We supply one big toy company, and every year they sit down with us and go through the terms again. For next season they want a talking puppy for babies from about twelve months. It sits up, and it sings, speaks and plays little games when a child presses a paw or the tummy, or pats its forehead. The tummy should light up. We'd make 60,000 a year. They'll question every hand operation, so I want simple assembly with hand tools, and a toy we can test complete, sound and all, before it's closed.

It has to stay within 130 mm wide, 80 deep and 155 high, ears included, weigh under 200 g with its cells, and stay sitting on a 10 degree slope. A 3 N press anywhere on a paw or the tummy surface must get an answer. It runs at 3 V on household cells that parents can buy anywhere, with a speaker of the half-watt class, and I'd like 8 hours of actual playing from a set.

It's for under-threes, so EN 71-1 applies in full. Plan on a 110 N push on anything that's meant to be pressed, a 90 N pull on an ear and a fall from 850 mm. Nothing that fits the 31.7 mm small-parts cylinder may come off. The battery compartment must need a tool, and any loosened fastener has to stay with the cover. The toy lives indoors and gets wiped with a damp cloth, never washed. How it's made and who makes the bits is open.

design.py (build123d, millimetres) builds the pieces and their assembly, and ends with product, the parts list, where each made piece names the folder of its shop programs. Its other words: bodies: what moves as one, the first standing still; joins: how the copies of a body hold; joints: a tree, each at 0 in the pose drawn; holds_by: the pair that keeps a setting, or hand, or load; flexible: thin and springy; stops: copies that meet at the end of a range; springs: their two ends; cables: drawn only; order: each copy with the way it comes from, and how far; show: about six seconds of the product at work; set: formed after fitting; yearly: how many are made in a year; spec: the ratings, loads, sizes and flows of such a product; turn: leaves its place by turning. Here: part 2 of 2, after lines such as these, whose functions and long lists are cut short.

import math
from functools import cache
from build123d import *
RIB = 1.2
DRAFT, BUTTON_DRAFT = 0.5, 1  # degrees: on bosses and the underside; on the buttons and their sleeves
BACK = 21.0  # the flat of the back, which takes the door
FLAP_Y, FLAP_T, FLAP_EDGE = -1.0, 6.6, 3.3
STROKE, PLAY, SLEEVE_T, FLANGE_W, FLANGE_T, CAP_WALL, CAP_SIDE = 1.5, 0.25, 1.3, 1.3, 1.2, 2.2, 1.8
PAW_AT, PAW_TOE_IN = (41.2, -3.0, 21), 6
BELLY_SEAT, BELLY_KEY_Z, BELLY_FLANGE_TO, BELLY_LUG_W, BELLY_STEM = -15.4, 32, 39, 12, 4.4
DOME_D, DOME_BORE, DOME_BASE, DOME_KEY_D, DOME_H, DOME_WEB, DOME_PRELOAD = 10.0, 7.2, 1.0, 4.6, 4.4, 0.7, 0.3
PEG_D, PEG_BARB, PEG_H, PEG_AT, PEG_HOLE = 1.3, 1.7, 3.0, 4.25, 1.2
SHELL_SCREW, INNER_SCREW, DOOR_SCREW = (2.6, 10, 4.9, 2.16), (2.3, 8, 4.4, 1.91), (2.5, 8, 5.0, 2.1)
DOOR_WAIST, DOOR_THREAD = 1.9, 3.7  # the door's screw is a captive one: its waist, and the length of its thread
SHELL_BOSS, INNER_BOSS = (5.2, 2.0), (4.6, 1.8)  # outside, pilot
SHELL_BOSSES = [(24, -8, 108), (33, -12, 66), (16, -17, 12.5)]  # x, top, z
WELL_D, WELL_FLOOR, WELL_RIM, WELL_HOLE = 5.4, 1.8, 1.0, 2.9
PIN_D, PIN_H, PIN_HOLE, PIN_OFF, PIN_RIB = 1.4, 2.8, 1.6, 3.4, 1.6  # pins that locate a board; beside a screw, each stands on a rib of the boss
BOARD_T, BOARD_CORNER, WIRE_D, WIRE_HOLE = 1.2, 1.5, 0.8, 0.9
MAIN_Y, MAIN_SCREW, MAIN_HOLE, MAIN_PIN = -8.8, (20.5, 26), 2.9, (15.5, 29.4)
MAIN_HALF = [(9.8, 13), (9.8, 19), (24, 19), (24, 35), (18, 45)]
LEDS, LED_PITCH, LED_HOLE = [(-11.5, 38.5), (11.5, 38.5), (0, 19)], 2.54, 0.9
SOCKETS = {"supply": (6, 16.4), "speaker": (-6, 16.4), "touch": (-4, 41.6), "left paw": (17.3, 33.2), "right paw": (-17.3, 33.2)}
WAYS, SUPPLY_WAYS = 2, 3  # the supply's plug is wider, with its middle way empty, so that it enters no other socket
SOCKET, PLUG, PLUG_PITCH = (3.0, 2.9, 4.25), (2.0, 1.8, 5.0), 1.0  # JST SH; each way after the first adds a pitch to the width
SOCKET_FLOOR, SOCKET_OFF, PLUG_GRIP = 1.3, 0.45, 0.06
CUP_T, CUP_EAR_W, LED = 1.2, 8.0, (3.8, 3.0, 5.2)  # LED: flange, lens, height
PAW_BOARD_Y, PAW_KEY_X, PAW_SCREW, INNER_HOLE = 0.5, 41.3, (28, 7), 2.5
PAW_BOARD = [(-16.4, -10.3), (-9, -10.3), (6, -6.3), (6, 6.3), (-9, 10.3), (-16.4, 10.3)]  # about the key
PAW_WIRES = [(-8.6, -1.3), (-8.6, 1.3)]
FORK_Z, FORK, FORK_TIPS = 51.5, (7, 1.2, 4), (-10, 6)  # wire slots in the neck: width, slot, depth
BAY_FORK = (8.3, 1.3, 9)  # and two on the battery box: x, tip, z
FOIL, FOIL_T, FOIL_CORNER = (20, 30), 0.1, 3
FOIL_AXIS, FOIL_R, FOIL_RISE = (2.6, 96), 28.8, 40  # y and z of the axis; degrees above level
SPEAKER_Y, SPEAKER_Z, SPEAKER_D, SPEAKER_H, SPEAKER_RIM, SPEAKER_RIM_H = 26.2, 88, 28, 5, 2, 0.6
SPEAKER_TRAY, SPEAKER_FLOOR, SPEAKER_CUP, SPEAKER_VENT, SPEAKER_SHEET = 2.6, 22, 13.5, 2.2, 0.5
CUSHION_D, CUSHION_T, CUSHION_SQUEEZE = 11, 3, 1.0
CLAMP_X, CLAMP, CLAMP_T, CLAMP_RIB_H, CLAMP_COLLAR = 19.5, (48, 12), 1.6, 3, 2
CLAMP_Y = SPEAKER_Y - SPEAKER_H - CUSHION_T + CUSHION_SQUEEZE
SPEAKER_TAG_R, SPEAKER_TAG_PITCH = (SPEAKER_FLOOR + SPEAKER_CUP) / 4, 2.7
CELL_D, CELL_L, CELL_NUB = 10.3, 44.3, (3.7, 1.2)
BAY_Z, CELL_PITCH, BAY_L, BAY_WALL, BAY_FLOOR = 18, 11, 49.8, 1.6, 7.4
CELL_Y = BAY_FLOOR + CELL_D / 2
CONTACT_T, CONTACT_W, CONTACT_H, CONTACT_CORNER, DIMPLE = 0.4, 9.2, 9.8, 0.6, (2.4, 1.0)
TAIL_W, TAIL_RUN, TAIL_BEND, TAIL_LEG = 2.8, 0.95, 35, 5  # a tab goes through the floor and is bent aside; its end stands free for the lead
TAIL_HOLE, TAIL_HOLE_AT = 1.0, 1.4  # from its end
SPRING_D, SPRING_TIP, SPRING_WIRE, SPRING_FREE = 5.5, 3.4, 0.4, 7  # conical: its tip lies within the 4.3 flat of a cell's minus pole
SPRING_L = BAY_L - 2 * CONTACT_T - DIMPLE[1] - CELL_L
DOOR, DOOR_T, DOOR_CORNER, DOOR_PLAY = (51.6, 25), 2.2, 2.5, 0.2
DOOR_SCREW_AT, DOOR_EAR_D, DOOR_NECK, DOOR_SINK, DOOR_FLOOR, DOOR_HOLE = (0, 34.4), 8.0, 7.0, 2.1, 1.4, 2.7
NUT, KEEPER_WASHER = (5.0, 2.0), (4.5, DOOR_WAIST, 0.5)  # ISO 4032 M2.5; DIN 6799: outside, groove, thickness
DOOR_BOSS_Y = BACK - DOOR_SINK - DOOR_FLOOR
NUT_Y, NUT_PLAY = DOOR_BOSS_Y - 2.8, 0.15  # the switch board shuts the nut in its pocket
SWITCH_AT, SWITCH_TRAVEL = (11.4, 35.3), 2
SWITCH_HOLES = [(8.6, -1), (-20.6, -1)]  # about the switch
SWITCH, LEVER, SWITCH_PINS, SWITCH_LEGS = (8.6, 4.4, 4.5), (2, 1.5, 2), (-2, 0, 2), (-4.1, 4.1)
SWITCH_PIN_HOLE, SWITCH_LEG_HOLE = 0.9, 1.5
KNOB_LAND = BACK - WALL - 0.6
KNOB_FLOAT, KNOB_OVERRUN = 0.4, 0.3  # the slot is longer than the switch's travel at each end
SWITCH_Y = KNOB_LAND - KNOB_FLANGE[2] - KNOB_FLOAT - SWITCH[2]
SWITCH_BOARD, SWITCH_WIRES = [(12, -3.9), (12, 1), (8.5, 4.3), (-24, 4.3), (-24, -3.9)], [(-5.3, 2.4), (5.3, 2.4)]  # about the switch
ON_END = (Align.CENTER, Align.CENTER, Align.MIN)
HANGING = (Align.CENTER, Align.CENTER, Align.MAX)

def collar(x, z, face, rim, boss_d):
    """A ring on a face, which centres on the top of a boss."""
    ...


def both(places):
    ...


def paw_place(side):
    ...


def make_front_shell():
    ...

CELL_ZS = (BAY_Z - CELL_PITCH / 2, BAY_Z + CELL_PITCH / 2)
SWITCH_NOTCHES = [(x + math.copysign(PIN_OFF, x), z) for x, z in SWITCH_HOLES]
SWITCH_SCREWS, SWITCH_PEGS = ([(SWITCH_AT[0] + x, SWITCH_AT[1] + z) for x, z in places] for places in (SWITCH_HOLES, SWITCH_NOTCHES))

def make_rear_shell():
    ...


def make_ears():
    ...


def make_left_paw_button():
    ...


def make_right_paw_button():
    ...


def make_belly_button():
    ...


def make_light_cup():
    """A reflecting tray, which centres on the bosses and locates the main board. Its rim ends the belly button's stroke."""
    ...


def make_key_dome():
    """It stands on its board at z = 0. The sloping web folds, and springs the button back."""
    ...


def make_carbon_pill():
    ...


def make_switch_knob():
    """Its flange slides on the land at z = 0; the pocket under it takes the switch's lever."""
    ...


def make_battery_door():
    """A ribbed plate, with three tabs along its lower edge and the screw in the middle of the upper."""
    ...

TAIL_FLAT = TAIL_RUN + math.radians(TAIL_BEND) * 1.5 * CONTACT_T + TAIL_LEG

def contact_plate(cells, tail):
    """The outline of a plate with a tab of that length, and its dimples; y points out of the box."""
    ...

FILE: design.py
def tail_hole(bend):
    """The place of the lead's hole, on the outer face of a tab that is bent so far; its z points through the tab."""
    end, r = BAY_FLOOR - CELL_Y - TAIL_RUN, 2 * CONTACT_T
    return Location((0, end, r), (-bend, 0, 0)) * Pos(0, TAIL_HOLE_AT - TAIL_LEG - math.radians(TAIL_BEND - bend) * 1.5 * CONTACT_T, -r)


def contact(cells, folded=True):
    outline, dimples = contact_plate(cells, TAIL_RUN if folded else TAIL_FLAT)
    t, top, high = CONTACT_T, DIMPLE[0] / 2, DIMPLE[1]
    with BuildPart() as plate:
        with BuildSketch():
            Polygon(*outline, align=None)
            fillet(vertices().group_by(Axis.Y)[-1], CONTACT_CORNER)
        extrude(amount=t)
        for z, mode in ((t, Mode.ADD), (0, Mode.SUBTRACT)):
            with Locations(*[(x, y, z) for x, y in dimples]):
                Cone(top + high, top, high, align=ON_END, mode=mode)
        if folded:
            revolve(faces().sort_by(Axis.Y)[0], Axis((0, outline[0][1], 2 * t), (-1, 0, 0)), TAIL_BEND)
            extrude(faces().filter_by(GeomType.PLANE).sort_by(Axis.Y)[0], TAIL_LEG)
        with Locations(tail_hole(TAIL_BEND * folded)):
            Cylinder(TAIL_HOLE / 2, 2, mode=Mode.SUBTRACT)
    return plate.part


def make_single_contact():
    return contact(1)


def make_bridge_contact():
    return contact(2)


def make_cell_spring():
    """Its wide end centres on a dimple."""
    with BuildPart() as spring:
        Cone(SPRING_D / 2, SPRING_TIP / 2, SPRING_L, align=ON_END)
        Cone(SPRING_D / 2 - SPRING_WIRE, SPRING_TIP / 2 - SPRING_WIRE, SPRING_L, align=ON_END, mode=Mode.SUBTRACT)
    return spring.part


@cache
def make_speaker_clamp():
    """A bar with a stiffening rim, which presses a cushion onto the speaker's magnet; it lies on its bosses at z = 0, and two collars centre on them."""
    with BuildPart() as clamp:
        with BuildSketch():
            RectangleRounded(*CLAMP, 3)
        extrude(amount=-CLAMP_T - CLAMP_RIB_H, taper=BUTTON_DRAFT)
        with BuildSketch(Plane.XY.offset(-CLAMP_T - CLAMP_RIB_H)):
            RectangleRounded(*[side - 2 * RIB for side in CLAMP], 3 - RIB)
        extrude(amount=CLAMP_RIB_H, taper=BUTTON_DRAFT, mode=Mode.SUBTRACT)
        add([collar(x, 0, 0, CLAMP_COLLAR, INNER_BOSS[0]).rotate(Axis.X, 90) for x in (CLAMP_X, -CLAMP_X)])
        with GridLocations(2 * CLAMP_X, 0, 2, 1):
            Cylinder(INNER_HOLE / 2, CLAMP_T, align=HANGING, mode=Mode.SUBTRACT)
    return clamp.part


def make_speaker_cushion():
    """At its free thickness; the magnet squeezes it by a third."""
    with BuildPart() as cushion:
        Cylinder(CUSHION_D / 2, CUSHION_T, align=ON_END)
    return cushion.part


def make_touch_foil():
    """Curved about x to its land; its sticky side touches z = 0 in the middle."""
    span = FOIL[1] / (FOIL_R - FOIL_T / 2)
    with BuildPart() as foil:
        with BuildSketch(Plane.YZ):
            with Locations((0, FOIL_R)):
                Circle(FOIL_R)
                Circle(FOIL_R - FOIL_T, mode=Mode.SUBTRACT)
        extrude(amount=FOIL[0] / 2, both=True)
        with BuildSketch():
            RectangleRounded(FOIL[0], 2 * FOIL_R * math.sin(span / 2), FOIL_CORNER)
        extrude(amount=FOIL_R / 2, mode=Mode.INTERSECT)
    return foil.part


# ---------------------------------------------------------------- boards
# Each lies with its top to the back: a place (x, z) of the puppy is (x, -z) on the board.

MAIN_BOARD = [*MAIN_HALF, *[(-x, z) for x, z in reversed(MAIN_HALF)]]
PEGS = [(PEG_AT, 0), (-PEG_AT, 0)]


def board(outline, holes):
    with BuildPart() as plate:
        with BuildSketch():
            Polygon(*[(x, -z) for x, z in reversed(outline)], align=None)
            fillet(vertices(), BOARD_CORNER)
            for places, d in holes:
                with Locations(*[(x, -z) for x, z in places]):
                    Circle(d / 2, mode=Mode.SUBTRACT)
        extrude(amount=BOARD_T)
    return plate.part


def make_main_board():
    legs = [(x + way * LED_PITCH / 2, z) for x, z in LEDS for way in (1, -1)]
    return board(MAIN_BOARD, [(both([MAIN_SCREW]), MAIN_HOLE), (both([MAIN_PIN]), PIN_HOLE), ([(x, BELLY_KEY_Z + z) for x, z in PEGS], PEG_HOLE), (legs, LED_HOLE)])


PAW_HOLES = [(PAW_SCREW[0] - PAW_KEY_X, way * PAW_SCREW[1]) for way in (1, -1)]
PAW_NOTCHES = [(x, z + math.copysign(PIN_OFF, z)) for x, z in PAW_HOLES]


def make_paw_board():
    return board(PAW_BOARD, [(PAW_HOLES, INNER_HOLE), (PAW_NOTCHES, PIN_HOLE), (PEGS, PEG_HOLE), (PAW_WIRES, WIRE_HOLE)])


TIP_HOLE = [tuple(a - b for a, b in zip(DOOR_SCREW_AT, SWITCH_AT))]  # clears the tip of the door's screw


def make_switch_board():
    return board(SWITCH_BOARD, [(SWITCH_HOLES, INNER_HOLE), (SWITCH_NOTCHES, PIN_HOLE), (TIP_HOLE, MAIN_HOLE), ([(x, 0) for x in SWITCH_PINS], SWITCH_PIN_HOLE), ([(x, 0) for x in SWITCH_LEGS], SWITCH_LEG_HOLE), (SWITCH_WIRES, WIRE_HOLE)])


# ---------------------------------------------------------------- bought parts

def screw(size, point):
    """A pan head with a cross recess; point is the length and the end of its tip."""
    d, length, head_d, head_h = size
    with BuildPart() as part:
        with BuildSketch(Plane.XZ):
            with BuildLine():
                Polyline((head_d / 2, head_h * 0.47), (head_d / 2, 0), (d / 2, 0), (d / 2, point[0] - length), (point[1] / 2, -length), (0, -length), (0, head_h), (head_d * 0.3, head_h))
                RadiusArc((head_d * 0.3, head_h), (head_d / 2, head_h * 0.47), head_h * 0.7)
            make_face()
        revolve(axis=Axis.Z)
        with Locations((0, 0, head_h)), PolarLocations(0, 2, angular_range=180):
            Box(d, d / 5, head_h * 0.55, align=HANGING, mode=Mode.SUBTRACT)
    return part.part


def make_shell_screw():
    return screw(SHELL_SCREW, (2.08, 0.5))


def make_inner_screw():
    return screw(INNER_SCREW, (1.84, 0.5))


def make_door_screw():
    """Its waist runs free in the door and the keeper, which cannot pass the thread."""
    with BuildPart() as part:
        add(screw(DOOR_SCREW, (0.3, 1.9)))
        with BuildSketch():
            Circle(DOOR_SCREW[0])
            Circle(DOOR_WAIST / 2, mode=Mode.SUBTRACT)
        extrude(amount=DOOR_THREAD - DOOR_SCREW[1], mode=Mode.SUBTRACT)
    return part.part


def make_door_nut():
    with BuildPart() as nut:
        with BuildSketch():
            RegularPolygon(NUT[0] / 2, 6, major_radius=False)
            Circle(DOOR_SCREW[0] / 2, mode=Mode.SUBTRACT)
        extrude(amount=NUT[1])
    return nut.part


def make_keeper_washer():
    with BuildPart() as washer:
        Cylinder(KEEPER_WASHER[0] / 2, KEEPER_WASHER[2], align=ON_END)
        Hole(KEEPER_WASHER[1] / 2)
        with BuildSketch():  # its mouth
            Polygon((-0.7, 0.1), (0.7, 0.1), (1.05, -KEEPER_WASHER[0]), (-1.05, -KEEPER_WASHER[0]), align=None)
        extrude(amount=KEEPER_WASHER[2], dir=(0, 0, 1), mode=Mode.SUBTRACT)
    return washer.part


def make_cell():
    with BuildPart() as cell:
        Cylinder(CELL_D / 2, CELL_L - CELL_NUB[1], align=ON_END)
        chamfer(cell.edges().filter_by(GeomType.CIRCLE), 0.4)
        Cylinder(CELL_NUB[0] / 2, CELL_L, align=ON_END)
    return cell.part


def make_led():
    flange, lens, high = LED
    with BuildPart() as led:
        Cylinder(lens / 2, high, align=ON_END)
        fillet(led.edges().sort_by(Axis.Z)[-1], lens / 2 - 0.1)
        Cylinder(flange / 2, 1, align=ON_END)
        with GridLocations(LED_PITCH, 0, 2, 1):
            Box(0.5, 0.5, BOARD_T + 1, align=HANGING)
    return led.part


def pin_span(ways):
    return (ways - 1) * PLUG_PITCH


def plug_outline(ways, more=0.0):
    """With a key on one side."""
    with BuildSketch() as outline:
        Rectangle(PLUG[0] + pin_span(ways) + more, PLUG[1])
        with Locations((0, PLUG[1] / 2)):
            Rectangle(0.8, 0.6)
    return outline.sketch


def make_socket(ways=WAYS):
    with BuildPart() as socket:
        Box(SOCKET[0] + pin_span(ways), *SOCKET[1:], align=ON_END)
        with BuildSketch(Plane.XY.offset(SOCKET_FLOOR)):
            add(plug_outline(ways, -PLUG_GRIP))
        extrude(amount=SOCKET[2], mode=Mode.SUBTRACT)
    return socket.part


def make_plug(ways=WAYS):
    with BuildPart() as plug:
        with BuildSketch():
            add(plug_outline(ways))
        extrude(amount=PLUG[2])
        with Locations((0, 0, PLUG[2])):
            Box(SOCKET[0] + pin_span(ways), SOCKET[1] - 0.2, 1.5, align=HANGING)
            with GridLocations(PLUG_PITCH, 0, ways, 1):
                Hole(WIRE_D / 2, 1.2)
    return plug.part


def make_supply_socket():
    return make_socket(SUPPLY_WAYS)


def make_supply_plug():
    return make_plug(SUPPLY_WAYS)


def make_switch_body():
    long, wide, high = SWITCH
    with BuildPart() as body:
        Box(long - 0.4, wide - 0.4, high, align=ON_END)
        with Locations((0, 0, high)):
            Box(long, wide, high - 0.8, align=HANGING)  # the steel frame
            Box(LEVER[0] + SWITCH_TRAVEL, LEVER[1] + 0.2, 2, mode=Mode.SUBTRACT)
        with Locations(*[(x, 0, -1.2) for x in SWITCH_PINS]):
            Box(0.6, 0.4, 4)
        with Locations(*[(x, 0, -1) for x in SWITCH_LEGS]):
            Box(0.3, 1.1, 4)
    return body.part


def make_switch_lever():
    with BuildPart() as lever, Locations((-SWITCH_TRAVEL / 2, 0, SWITCH[2] - 0.95)):
        Box(*LEVER[:2], LEVER[2] + 0.95, align=ON_END)
    return lever.part


def make_speaker_basket():
    a, b, g, t = SPEAKER_D / 2 - SPEAKER_RIM - 0.8, SPEAKER_FLOOR / 2, -SPEAKER_RIM_H, SPEAKER_SHEET
    with BuildPart() as basket:
        with BuildSketch(Plane.XZ):
            Polygon((0, -SPEAKER_TRAY - t), (b + 0.4, -SPEAKER_TRAY - t), (a + t, g - t), (SPEAKER_D / 2, g - t), (SPEAKER_D / 2, g), (a, g), (b, -SPEAKER_TRAY), (0, -SPEAKER_TRAY), align=None)
        revolve(axis=Axis.Z)
        with PolarLocations(SPEAKER_TAG_R, 6):
            Cylinder(SPEAKER_VENT / 2, 20, mode=Mode.SUBTRACT)
        with Locations((0, 0, -SPEAKER_H)):
            Cylinder(SPEAKER_CUP / 2, SPEAKER_H - SPEAKER_TRAY, align=ON_END)  # the magnet in its cup
        fillet(basket.edges().group_by(Axis.Z)[0], 0.5)
    return basket.part


def make_speaker_cone():
    a, g, c = SPEAKER_D / 2 - SPEAKER_RIM, -SPEAKER_RIM_H, SPEAKER_CUP * 0.36
    roll, low = 0.07 * SPEAKER_D, -SPEAKER_TRAY + 0.6
    with BuildPart() as cone:
        with BuildSketch(Plane.XZ):  # rim, roll, cone and dome
            with BuildLine():
                for up in (0, 0.25):
                    Line((a - 0.02, g + up), (a - 0.8, g + up))
                    ThreePointArc((a - 0.8, g + up), (a - 0.8 - roll / 2, g + up + 0.1 * roll), (a - 0.8 - roll, g + up))
                    Line((a - 0.8 - roll, g + up), (c, low + up))
                    ThreePointArc((c, low + up), (c / 2, low + up + 0.19 * c), (0, low + up + 0.25 * c))
                Line((a - 0.02, g), (a - 0.02, g + 0.25))
                Line((0, low + 0.25 * c), (0, low + 0.25 * c + 0.25))
            make_face()
        revolve(axis=Axis.Z)
    return cone.part


def make_speaker_gasket():
    with BuildPart() as gasket:
        Cylinder(SPEAKER_D / 2, SPEAKER_RIM_H, align=HANGING)
        Hole(SPEAKER_D / 2 - SPEAKER_RIM)
    return gasket.part


def make_speaker_terminals():
    with BuildPart() as terminals, Locations((0, -SPEAKER_TAG_R, -SPEAKER_TRAY - SPEAKER_SHEET)):
        Box(5.1, 3.6, 0.6, align=HANGING)
        with GridLocations(SPEAKER_TAG_PITCH, 0, 2, 1):
            Cylinder(1.1, 0.8, align=HANGING)  # solder
    return terminals.part


# ---------------------------------------------------------------- assembly

def rearward(x, y, z, turn=0):
    """A piece's z points to the back, and its y down."""
    return Location((x, y, z), (-90, 0, turn))


def forward(x, y, z):
    """A piece's z points to the front, and its y up."""
    return Location((x, y, z), (90, 0, 0))


def in_bay(end, z, inward=0.0):
    """At one end of the battery box, with a piece's z toward the other."""
    return Location(Plane((end * (BAY_L / 2 - inward), CELL_Y, z), x_dir=(0, 0, end), z_dir=(-end, 0, 0)))


KEYS = [(0, MAIN_Y, BELLY_KEY_Z), (PAW_KEY_X, PAW_BOARD_Y, PAW_AT[2]), (-PAW_KEY_X, PAW_BOARD_Y, PAW_AT[2])]
MINUS_ENDS = list(zip((1, -1), CELL_ZS))  # the cells lie head to tail
MAIN_TOP, PLUG_TOP = MAIN_Y + BOARD_T, MAIN_Y + BOARD_T + SOCKET_FLOOR + PLUG[2]
(SUPPLY_X, SUPPLY_Z), *SIGNAL_SOCKETS = SOCKETS.values()
FOIL_PLACE = Location((0, *FOIL_AXIS), (-90 - FOIL_RISE, 0, 0)) * Pos(0, 0, -FOIL_R)
SPEAKER_PLACE = rearward(0, SPEAKER_Y, SPEAKER_Z, 180)
SWITCH_PLACE = rearward(SWITCH_AT[0], SWITCH_Y, SWITCH_AT[1])
KNOB_AT = (SWITCH_AT[0] - SWITCH_TRAVEL / 2, KNOB_LAND - KNOB_FLOAT / 2, SWITCH_AT[1])

if __name__ == "__main__":
    dome, pill, paw_board, led, socket, plug = make_key_dome(), make_carbon_pill(), make_paw_board(), make_led(), make_socket(), make_plug()
    single_contact, spring, cell, shell_screw, inner_screw = make_single_contact(), make_cell_spring(), make_cell(), make_shell_screw(), make_inner_screw()
    assembly = Compound(children=[
        Location() * make_front_shell(),  # Front shell-1
        Location() * make_rear_shell(),  # Rear shell-1
        Location() * make_ears(),  # Ears-1
        paw_place(1) * make_left_paw_button(),  # Left paw button-1
        paw_place(-1) * make_right_paw_button(),  # Right paw button-1
        Location() * make_belly_button(),  # Belly button-1
        Location() * make_light_cup(),  # Light cup-1
        *[forward(*key) * dome for key in KEYS],  # Key dome
        *[forward(*key) * pill for key in KEYS],  # Carbon pill
        rearward(0, MAIN_Y, 0) * make_main_board(),  # Main board-1
        *[forward(x, MAIN_Y, z) * led for x, z in LEDS],  # LED
        rearward(SUPPLY_X, MAIN_TOP, SUPPLY_Z) * make_supply_socket(),  # Supply socket-1
        rearward(SUPPLY_X, MAIN_TOP + SOCKET_FLOOR, SUPPLY_Z) * make_supply_plug(),  # Supply plug-1
        *[rearward(x, MAIN_TOP, z) * socket for x, z in SIGNAL_SOCKETS],  # Socket
        *[rearward(x, MAIN_TOP + SOCKET_FLOOR, z) * plug for x, z in SIGNAL_SOCKETS],  # Plug
        *[rearward(*key, turn) * paw_board for key, turn in zip(KEYS[1:], (0, 180))],  # Paw board
        FOIL_PLACE * make_touch_foil(),  # Touch foil-1
        SPEAKER_PLACE * make_speaker_basket(),  # Speaker basket-1
        SPEAKER_PLACE * make_speaker_cone(),  # Speaker cone-1
        SPEAKER_PLACE * make_speaker_gasket(),  # Speaker gasket-1
        SPEAKER_PLACE * make_speaker_terminals(),  # Speaker terminals-1
        rearward(0, CLAMP_Y, SPEAKER_Z) * make_speaker_clamp(),  # Speaker clamp-1
        rearward(0, CLAMP_Y, SPEAKER_Z) * make_speaker_cushion(),  # Speaker cushion-1
        SWITCH_PLACE * Pos(0, 0, -BOARD_T) * make_switch_board(),  # Switch board-1
        SWITCH_PLACE * make_switch_body(),  # Slide switch body-1
        SWITCH_PLACE * make_switch_lever(),  # Slide switch lever-1
        rearward(*KNOB_AT) * make_switch_knob(),  # Switch knob-1
        *[in_bay(1, z) * single_contact for z in CELL_ZS],  # Single contact
        in_bay(-1, BAY_Z) * make_bridge_contact(),  # Bridge contact-1
        *[in_bay(end, z, CONTACT_T) * spring for end, z in MINUS_ENDS],  # Cell spring
        *[in_bay(end, z, CONTACT_T + SPRING_L) * cell for end, z in MINUS_ENDS],  # Cell
        Location() * make_battery_door(),  # Battery door-1
        rearward(DOOR_SCREW_AT[0], BACK - DOOR_SINK, DOOR_SCREW_AT[1]) * make_door_screw(),  # Door screw-1
        forward(DOOR_SCREW_AT[0], DOOR_BOSS_Y - 0.1, DOOR_SCREW_AT[1]) * make_keeper_washer(),  # Keeper washer-1
        forward(DOOR_SCREW_AT[0], NUT_Y, DOOR_SCREW_AT[1]) * make_door_nut(),  # Door nut-1
        *[rearward(x, top + WELL_FLOOR, z) * shell_screw for x, top, z in both(SHELL_BOSSES)],  # Shell screw
        *[rearward(x, MAIN_TOP, z) * shell_screw for x, z in both([MAIN_SCREW])],  # Main board screw
        *[rearward(x, PAW_BOARD_Y + BOARD_T, PAW_AT[2] + z) * inner_screw for x, z in both([(PAW_KEY_X + u, v) for u, v in PAW_HOLES])],  # Paw board screw
        *[forward(x, SWITCH_Y - BOARD_T, z) * inner_screw for x, z in SWITCH_SCREWS],  # Switch board screw
        *[forward(x, CLAMP_Y - CLAMP_T, SPEAKER_Z) * inner_screw for x in (CLAMP_X, -CLAMP_X)],  # Clamp screw
    ])


def wire(colour, *points):
    return {"d": WIRE_D, "finish": f"{colour} plastic", "through": [["body", list(at), list(way)] for at, way in points]}


def at_plug(name, lead):
    """Lead 1 ends in a plug's first way, and lead 2 in its last."""
    x, z = SOCKETS[name]
    return (x + (lead - 1.5) * pin_span(SUPPLY_WAYS if name == "supply" else WAYS), PLUG_TOP, z), FRONTWARD


def paw_wire(side, name, pin):
    x, z = PAW_KEY_X + PAW_WIRES[0][0], PAW_AT[2] + PAW_WIRES[0][1] * side * (2 * pin - 3)
    lane = side * (pin - 1.5)
    return wire(("green", "white")[pin - 1], ((side * x, PAW_BOARD_Y + BOARD_T, z), BACKWARD), ((side * 29.5, 4.6, z - 0.7 - lane), (-side, 0, -0.3)), ((side * 24.5, 3.4, 19.6 + lane), (-side, -0.7, 0)),
                ((side * (20 + lane), -0.8, 22.5), (-side * 0.5, 0, 1)), ((side * (17.8 + lane), 1.8, 29.5), UP), at_plug(name, pin))


def hinge_loop(name, pin):
    """Down through a fork on the battery box, and round under the main board to the plug."""
    way, plug_x = pin - 1.5, SOCKETS[name][0]
    x, (_, tip, z) = math.copysign(BAY_FORK[0], plug_x), BAY_FORK
    turns = [(0, z - 4.7, FRONTWARD), (-9, z - 4.7, FRONTWARD), (-12, z - 1.7, UP), (-9, z + 1.3, BACKWARD)]
    return [((x, tip + 2.8 - way, z + 5), DOWN), ((x, tip + 2.8 - way, z), DOWN), *[((x + way, *at), heading) for *at, heading in turns],
            ((plug_x + way, -1, z + 2), (0, 1, 0.2)), ((plug_x + way, 2, z + 4.8), UP), at_plug(name, pin)]


def speaker_wire(pin):
    way = pin - 1.5
    return wire("yellow", ((way * SPEAKER_TAG_PITCH, SPEAKER_Y - SPEAKER_TRAY - SPEAKER_SHEET - 0.8, SPEAKER_Z - SPEAKER_TAG_R), (0, -1, -0.5)), ((way, 13 - way, 67), (0, -0.4, -1)),
                ((0, FORK_TIPS[1] + 2.4 - way, FORK_Z), DOWN), ((-BAY_FORK[0], 4.1 - way, 32), DOWN), *hinge_loop("speaker", pin))


def copies(name, count):
    return [f"{name}-{k + 1}" for k in range(count)]


FRONTWARD, BACKWARD, UP, DOWN, RIGHTWARD = (0, -1, 0), (0, 1, 0), (0, 0, 1), (0, 0, -1), (-1, 0, 0)
TAILS = [(in_bay(1, z) * tail_hole(TAIL_BEND)).position for z in CELL_ZS]
SWITCH_LEADS = [(SWITCH_AT[0] + x, SWITCH_Y - BOARD_T, SWITCH_AT[1] + z) for x, z in SWITCH_WIRES]
PAW_AXES = {side: [-side * math.sin(math.radians(PAW_TOE_IN)), math.cos(math.radians(PAW_TOE_IN)), 0] for side in (1, -1)}
TURQUOISE, SPEAKER_NAME, SWITCH_NAME = "#74c3c8 plastic", "small loudspeaker 28 x 5, 8 ohm, 0.5 W", "slide switch SPDT 0.5 A, 8.6 x 4.4, 2 mm travel, lever 2"
SPEAKER_COPIES = ["Speaker basket-1", "Speaker cone-1", "Speaker gasket-1", "Speaker terminals-1"]
SOCKET_COPIES, PLUG_COPIES = ["Supply socket-1", *copies("Socket", 4)], ["Supply plug-1", *copies("Plug", 4)]

product = {
    "name": "Interactive baby toy",
    "yearly": 60000,
    "pieces": {
        "Front shell": {"folder": "front_shell", "material": "ABS", "finish": TURQUOISE},
        "Rear shell": {"folder": "rear_shell", "material": "ABS", "finish": TURQUOISE},
        "Ears": {"folder": "ears", "material": "TPE", "finish": "#54379b plastic"},
        "Left paw button": {"folder": "left_paw_button", "material": "ABS", "finish": "#8ac223 plastic"},
        "Right paw button": {"folder": "right_paw_button", "material": "ABS", "finish": "#8ac223 plastic"},
        "Belly button": {"folder": "belly_button", "material": "ABS", "finish": "clear #f0a810 plastic"},  # a transparent grade
        "Light cup": {"folder": "light_cup", "material": "ABS", "finish": "#f7c52e plastic"},
        "Key dome": {"folder": "key_dome", "material": "silicone", "finish": "light grey rubber"},
        "Switch knob": {"folder": "switch_knob", "material": "ABS", "finish": "white plastic"},
        "Battery door": {"folder": "battery_door", "material": "ABS", "finish": TURQUOISE},
        "Speaker clamp": {"folder": "speaker_clamp", "material": "ABS", "finish": "white plastic"},
        "Speaker cushion": {"folder": "speaker_cushion", "material": "foam", "finish": "black"},
        "Single contact": {"folder": "single_contact", "material": "steel DC01", "finish": "nickel", "set": True},
        "Bridge contact": {"folder": "bridge_contact", "material": "steel DC01", "finish": "nickel", "set": True},
        "Touch foil": {"folder": "touch_foil", "material": "copper", "finish": "copper"},
        "Main board": {"folder": "main_board", "material": "FR4", "finish": "green"},
        "Paw board": {"folder": "paw_board", "material": "FR4", "finish": "green"},
        "Switch board": {"folder": "switch_board", "material": "FR4", "finish": "green"},
        "Carbon pill": {"bought": "conductive carbon rubber pill 3.5 x 0.5", "material": "conductive silicone", "finish": "black rubber", "grams": 0.01},
        "LED": {"bought": "yellow LED lamp 3 mm, 2 V 20 mA, leads clipped", "material": "epoxy", "finish": "clear yellow", "grams": 0.12},
        "Supply socket": {"bought": "JST SH board socket BM03B-SRSS-TB, 3 ways, 1 A", "material": "PA6", "finish": "white plastic", "grams": 0.09},
        "Supply plug": {"bought": "JST SH keyed plug SHR-03V-S-B, 3 ways, 1 A", "material": "PBT", "finish": "white plastic", "grams": 0.05},
        "Socket": {"bought": "JST SH board socket BM02B-SRSS-TB, 2 ways, 1 A", "material": "PA6", "finish": "white plastic", "grams": 0.07},
        "Plug": {"bought": "JST SH keyed plug SHR-02V-S-B, 2 ways, 1 A", "material": "PBT", "finish": "white plastic", "grams": 0.04},
        "Speaker basket": {"bought": SPEAKER_NAME, "material": "zinc steel", "finish": "zinc steel", "grams": 5.2},
        "Speaker cone": {"bought": SPEAKER_NAME, "material": "polyester film", "finish": "black", "grams": 0.16, "flexible": True},
        "Speaker gasket": {"bought": SPEAKER_NAME, "material": "grey board", "finish": "grey", "grams": 0.08},
        "Speaker terminals": {"bought": SPEAKER_NAME, "material": "epoxy board with solder pads", "finish": "green", "grams": 0.03},
        "Slide switch body": {"bought": SWITCH_NAME, "material": "zinc steel", "finish": "zinc steel", "grams": 0.37},
        "Slide switch lever": {"bought": SWITCH_NAME, "material": "pom", "finish": "black plastic", "grams": 0.03},
        "Cell": {"bought": "CELL AAA", "grams": 11.5},
        "Cell spring": {"bought": f"conical battery spring for AAA, {SPRING_D} to {SPRING_TIP} across, wire {SPRING_WIRE}, free length {SPRING_FREE}, 1 N/mm", "material": "spring steel", "finish": "nickel", "grams": 0.07},
        "Door screw": {"bought": "captive pan head screw M2.5x8, cross recess, waist 1.9", "material": "zinc steel", "finish": "zinc steel", "grams": 0.5,
                       "threads": [{"male": True, "d": DOOR_SCREW[0], "pitch": 0.45, "from": [0, 0, DOOR_THREAD - DOOR_SCREW[1]], "to": [0, 0, -DOOR_SCREW[1]]}]},
        "Door nut": {"bought": "ISO4032 M2.5"},
        "Keeper washer": {"bought": "DIN6799 1.9"},
        "Shell screw": {"bought": "TAPPING 2.6x10"},
        "Main board screw": {"bought": "TAPPING 2.6x10"},
        "Paw board screw": {"bought": "TAPPING 2.3x8"},
        "Switch board screw": {"bought": "TAPPING 2.3x8"},
        "Clamp screw": {"bought": "TAPPING 2.3x8"},
    },
    "bodies": {
        "body": ["Front shell-1", "Rear shell-1"],
        "belly button": ["Belly button-1"],
        "left paw button": ["Left paw button-1"],
        "right paw button": ["Right paw button-1"],
        "power slider": ["Switch knob-1", "Slide switch lever-1"],
    },
    "joins": [
        ["Touch foil-1", "Front shell-1", "glue"],  # both are self-adhesive
        ["Speaker cushion-1", "Speaker clamp-1", "glue"],
        *[[pill, dome, "overmould"] for pill, dome in zip(copies("Carbon pill", 3), copies("Key dome", 3))],
        *[[dome, under, "press"] for dome, under in zip(copies("Key dome", 3), ["Main board-1", *copies("Paw board", 2)])],  # barbs behind the board hold them as well
        *[[part, "Main board-1", "solder"] for part in copies("LED", 3) + SOCKET_COPIES],
        *[[plug, socket, "press"] for plug, socket in zip(PLUG_COPIES, SOCKET_COPIES)],  # a friction lock that a finger undoes
        ["Slide switch body-1", "Switch board-1", "solder"],
        *[[part, "Rear shell-1", "stake"] for part in (*copies("Single contact", 2), "Bridge contact-1")],  # each tab is bent aside behind the floor
        ["Cell spring-1", "Single contact-1", "solder"],
        ["Cell spring-2", "Bridge contact-1", "solder"],
    ],
    "joints": [
        {"name": "belly", "type": "slide", "on": "body", "moves": "belly button", "at": [0, BELLY_SEAT, BELLY_KEY_Z], "axis": BACKWARD, "range": [0, STROKE]},
        {"name": "left paw", "type": "slide", "on": "body", "moves": "left paw button", "at": paw_place(1).position, "axis": PAW_AXES[1], "range": [0, STROKE]},
        {"name": "right paw", "type": "slide", "on": "body", "moves": "right paw button", "at": paw_place(-1).position, "axis": PAW_AXES[-1], "range": [0, STROKE]},
        {"name": "power", "type": "slide", "on": "body", "moves": "power slider", "at": KNOB_AT, "axis": [1, 0, 0], "range": [0, SWITCH_TRAVEL], "holds_by": ["Slide switch lever-1", "Slide switch body-1"]},
    ],
    "stops": [
        {"joint": "belly", "at": 0, "between": ["Belly button-1", "Front shell-1"]},
        {"joint": "belly", "at": STROKE, "between": ["Belly button-1", "Light cup-1"]},
        {"joint": "left paw", "at": 0, "between": ["Left paw button-1", "Front shell-1"]},
        {"joint": "left paw", "at": STROKE, "between": ["Left paw button-1", "Rear shell-1"]},
        {"joint": "right paw", "at": 0, "between": ["Right paw button-1", "Front shell-1"]},
        {"joint": "right paw", "at": STROKE, "between": ["Right paw button-1", "Rear shell-1"]},
        *[{"joint": "power", "at": end, "between": ["Slide switch lever-1", "Slide switch body-1"]} for end in (0, SWITCH_TRAVEL)],
    ],
    "springs": [{"copy": dome, "from": ["body", [x, y, z]], "to": [button, [x, y - DOME_H, z]]} for dome, button, (x, y, z) in zip(copies("Key dome", 3), ("belly button", "left paw button", "right paw button"), KEYS)],

    # Main rail: 3 V from two AAA cells in series, 0.09 A on average while it sounds and 0.27 A at the peak; 28 AWG wire and 1 A plugs throughout. There are no motors, so the slide switch is the only stop.
    # Touch rail: 2 V, under 1 mA, from the main rail through a filter and the regulator U4.
    # The four leads from the rear shell end in loops 50 long, so that they are plugged in while the shells lie open, base to base.
    #   plus contact - red - resettable fuse F1 (0.5 A) - slide switch - red - J1.1; minus contact - black - J1.3; J1 alone has three ways
    #   speaker: bridge Q3 to Q6 - 4.7 ohm - J2 - yellow pair, up through the neck
    #   forelock foil: touch chip U3 - J3 - blue lead, up through the neck
    #   left and right paw keys: inputs of the controller U1 - J4, J5 - green and white pairs
    #   belly key and three LEDs (driver Q1, 100 ohm each): on the main board
    "cables": [
        wire("red", (TAILS[1], (0.8, -0.6, 0.6)), ((23.4, 2.8, 28), (-0.2, 0.2, 1)), ((19.5, 5.5, 35.5), (-0.7, 0.6, 0.7)), (SWITCH_LEADS[1], BACKWARD)),
        wire("red", (SWITCH_LEADS[0], FRONTWARD), ((BAY_FORK[0], 4.6, 32), DOWN), *hinge_loop("supply", 1)),
        wire("black", (TAILS[0], (0.8, -0.6, 0.6)), ((22, 3, 16.4), (-0.8, 0.3, 0.7)), ((13, 3.6, 18.4), RIGHTWARD), *hinge_loop("supply", 2)),
        *[speaker_wire(pin) for pin in (1, 2)],
        wire("blue", (((FOIL_PLACE * Pos(0, FOIL[1] / 3, 2.2)).position), (0, 0.3, -1)), ((0, -19, 76), (0, 0.3, -1)), ((0, FORK_TIPS[0] - 2.4, FORK_Z), (0, 0.3, -1)), ((-2, -6, 47.8), BACKWARD), ((-4.5, 2, 44.6), DOWN), at_plug("touch", 1)),
        *[paw_wire(side, name, pin) for side, name in ((1, "left paw"), (-1, "right paw")) for pin in (1, 2)],
    ],
    "order": [
        {"put": ["Front shell-1"]},
        {"put": ["Touch foil-1"], "from": BACKWARD, "travel": 40},
        {"put": ["Left paw button-1"], "from": PAW_AXES[1], "travel": 25},
        {"put": ["Right paw button-1"], "from": PAW_AXES[-1], "travel": 25},
        {"put": ["Belly button-1"], "from": BACKWARD, "travel": 40},
        {"put": ["Light cup-1"], "from": BACKWARD, "travel": 25},
        *[{"group": f"key {k}", "steps": [{"put": [f"Carbon pill-{k}"]}, {"put": [f"Key dome-{k}"], "from": FRONTWARD, "travel": 8}]} for k in (1, 2, 3)],
        {"group": "main board", "steps": [
            {"put": ["Main board-1"]},
            {"put": SOCKET_COPIES, "from": BACKWARD, "travel": 10},
            {"put": copies("LED", 3), "from": FRONTWARD, "travel": 10},
            {"put": ["@key 1"], "from": FRONTWARD, "travel": 10}]},
        {"put": ["@main board"], "from": BACKWARD, "travel": 25},
        {"put": copies("Main board screw", 2), "from": BACKWARD, "travel": 20},
        *[{"group": f"paw board {k}", "steps": [{"put": [f"Paw board-{k}"]}, {"put": [f"@key {k + 1}"], "from": FRONTWARD, "travel": 10}]} for k in (1, 2)],
        *[{"put": [f"@paw board {k}"], "from": BACKWARD, "travel": 15} for k in (1, 2)],
        {"put": copies("Paw board screw", 4), "from": BACKWARD, "travel": 15},
        {"put": PLUG_COPIES[2:], "from": BACKWARD, "travel": 15},
        {"put": ["Ears-1"], "from": BACKWARD, "travel": 15},
        {"group": "minus contact", "steps": [{"put": ["Single contact-1"]}, {"put": ["Cell spring-1"], "from": [-1, 0, 0], "travel": 6}]},
        {"group": "bridge", "steps": [{"put": ["Bridge contact-1"]}, {"put": ["Cell spring-2"], "from": [1, 0, 0], "travel": 6}]},
        {"group": "switch", "steps": [{"put": ["Switch board-1"]}, {"put": ["Slide switch body-1", "Slide switch lever-1"], "from": BACKWARD, "travel": 10}]},
        {"group": "clamp", "steps": [{"put": ["Speaker clamp-1"]}, {"put": ["Speaker cushion-1"], "from": BACKWARD, "travel": 10}]},
        {"group": "back", "steps": [
            {"put": ["Rear shell-1"]},
            {"put": ["Door nut-1"], "from": FRONTWARD, "travel": 40},
            {"put": ["@minus contact"], "from": BACKWARD, "travel": 35},
            {"put": ["Single contact-2"], "from": BACKWARD, "travel": 35},
            {"put": ["@bridge"], "from": BACKWARD, "travel": 35},
            {"put": ["Switch knob-1"], "from": FRONTWARD, "travel": 45},
            {"put": ["@switch"], "from": FRONTWARD, "travel": 45},
            {"put": copies("Switch board screw", 2), "from": FRONTWARD, "travel": 40},
            {"put": SPEAKER_COPIES, "from": FRONTWARD, "travel": 50},
            {"put": ["@clamp"], "from": FRONTWARD, "travel": 50},
            {"put": copies("Clamp screw", 2), "from": FRONTWARD, "travel": 50}]},
        {"put": PLUG_COPIES[:2], "from": BACKWARD, "travel": 15},  # supply and speaker, while the rear shell lies open at the base
        {"put": ["@back"], "from": BACKWARD, "travel": 30},
        {"put": copies("Shell screw", 6), "from": BACKWARD, "travel": 60},
        {"put": copies("Cell", 2), "from": BACKWARD, "travel": 30},  # each is tipped in against its spring
        {"put": ["Keeper washer-1"], "from": BACKWARD, "travel": 20},  # it is clipped onto the screw's waist behind the door, and the three go in together
        {"put": ["Battery door-1"], "turn": {"at": [0, BACK, BAY_Z - DOOR[1] / 2], "axis": [1, 0, 0], "angle": -55}, "from": BACKWARD, "travel": 20},
        {"put": ["Door screw-1"], "from": BACKWARD, "travel": 20},
    ],
    "show": [
        {"move": {"power": SWITCH_TRAVEL}, "seconds": 0.6},
        {"move": {"power": 0}, "seconds": 0.6},  # on
        {"move": {"right paw": STROKE}, "seconds": 0.5},
        {"move": {"right paw": 0}, "seconds": 0.5},
        {"move": {"left paw": STROKE}, "seconds": 0.5},
        {"move": {"left paw": 0}, "seconds": 0.5},
        {"move": {"belly": STROKE}, "seconds": 0.5},
        {"light": True, "seconds": 0.5},
        {"move": {"belly": 0}, "seconds": 0.5},
        {"light": True, "seconds": 1.2},
    ],
    "spec": {
        "size": [116, 68, 140],
        "grams": 160,
        "volts": 3,
        "watts": 0.5,
        "loads": [  # EN 71-1: a push of 110 N, a pull of 90 N
            *[{"joint": name, "newtons": 110} for name in ("belly", "left paw", "right paw")],
            {"on": "Ears-1", "newtons": 90, "way": [1, 0, 1], "at": [48, FLAP_Y, 118]},
        ],
    },
}
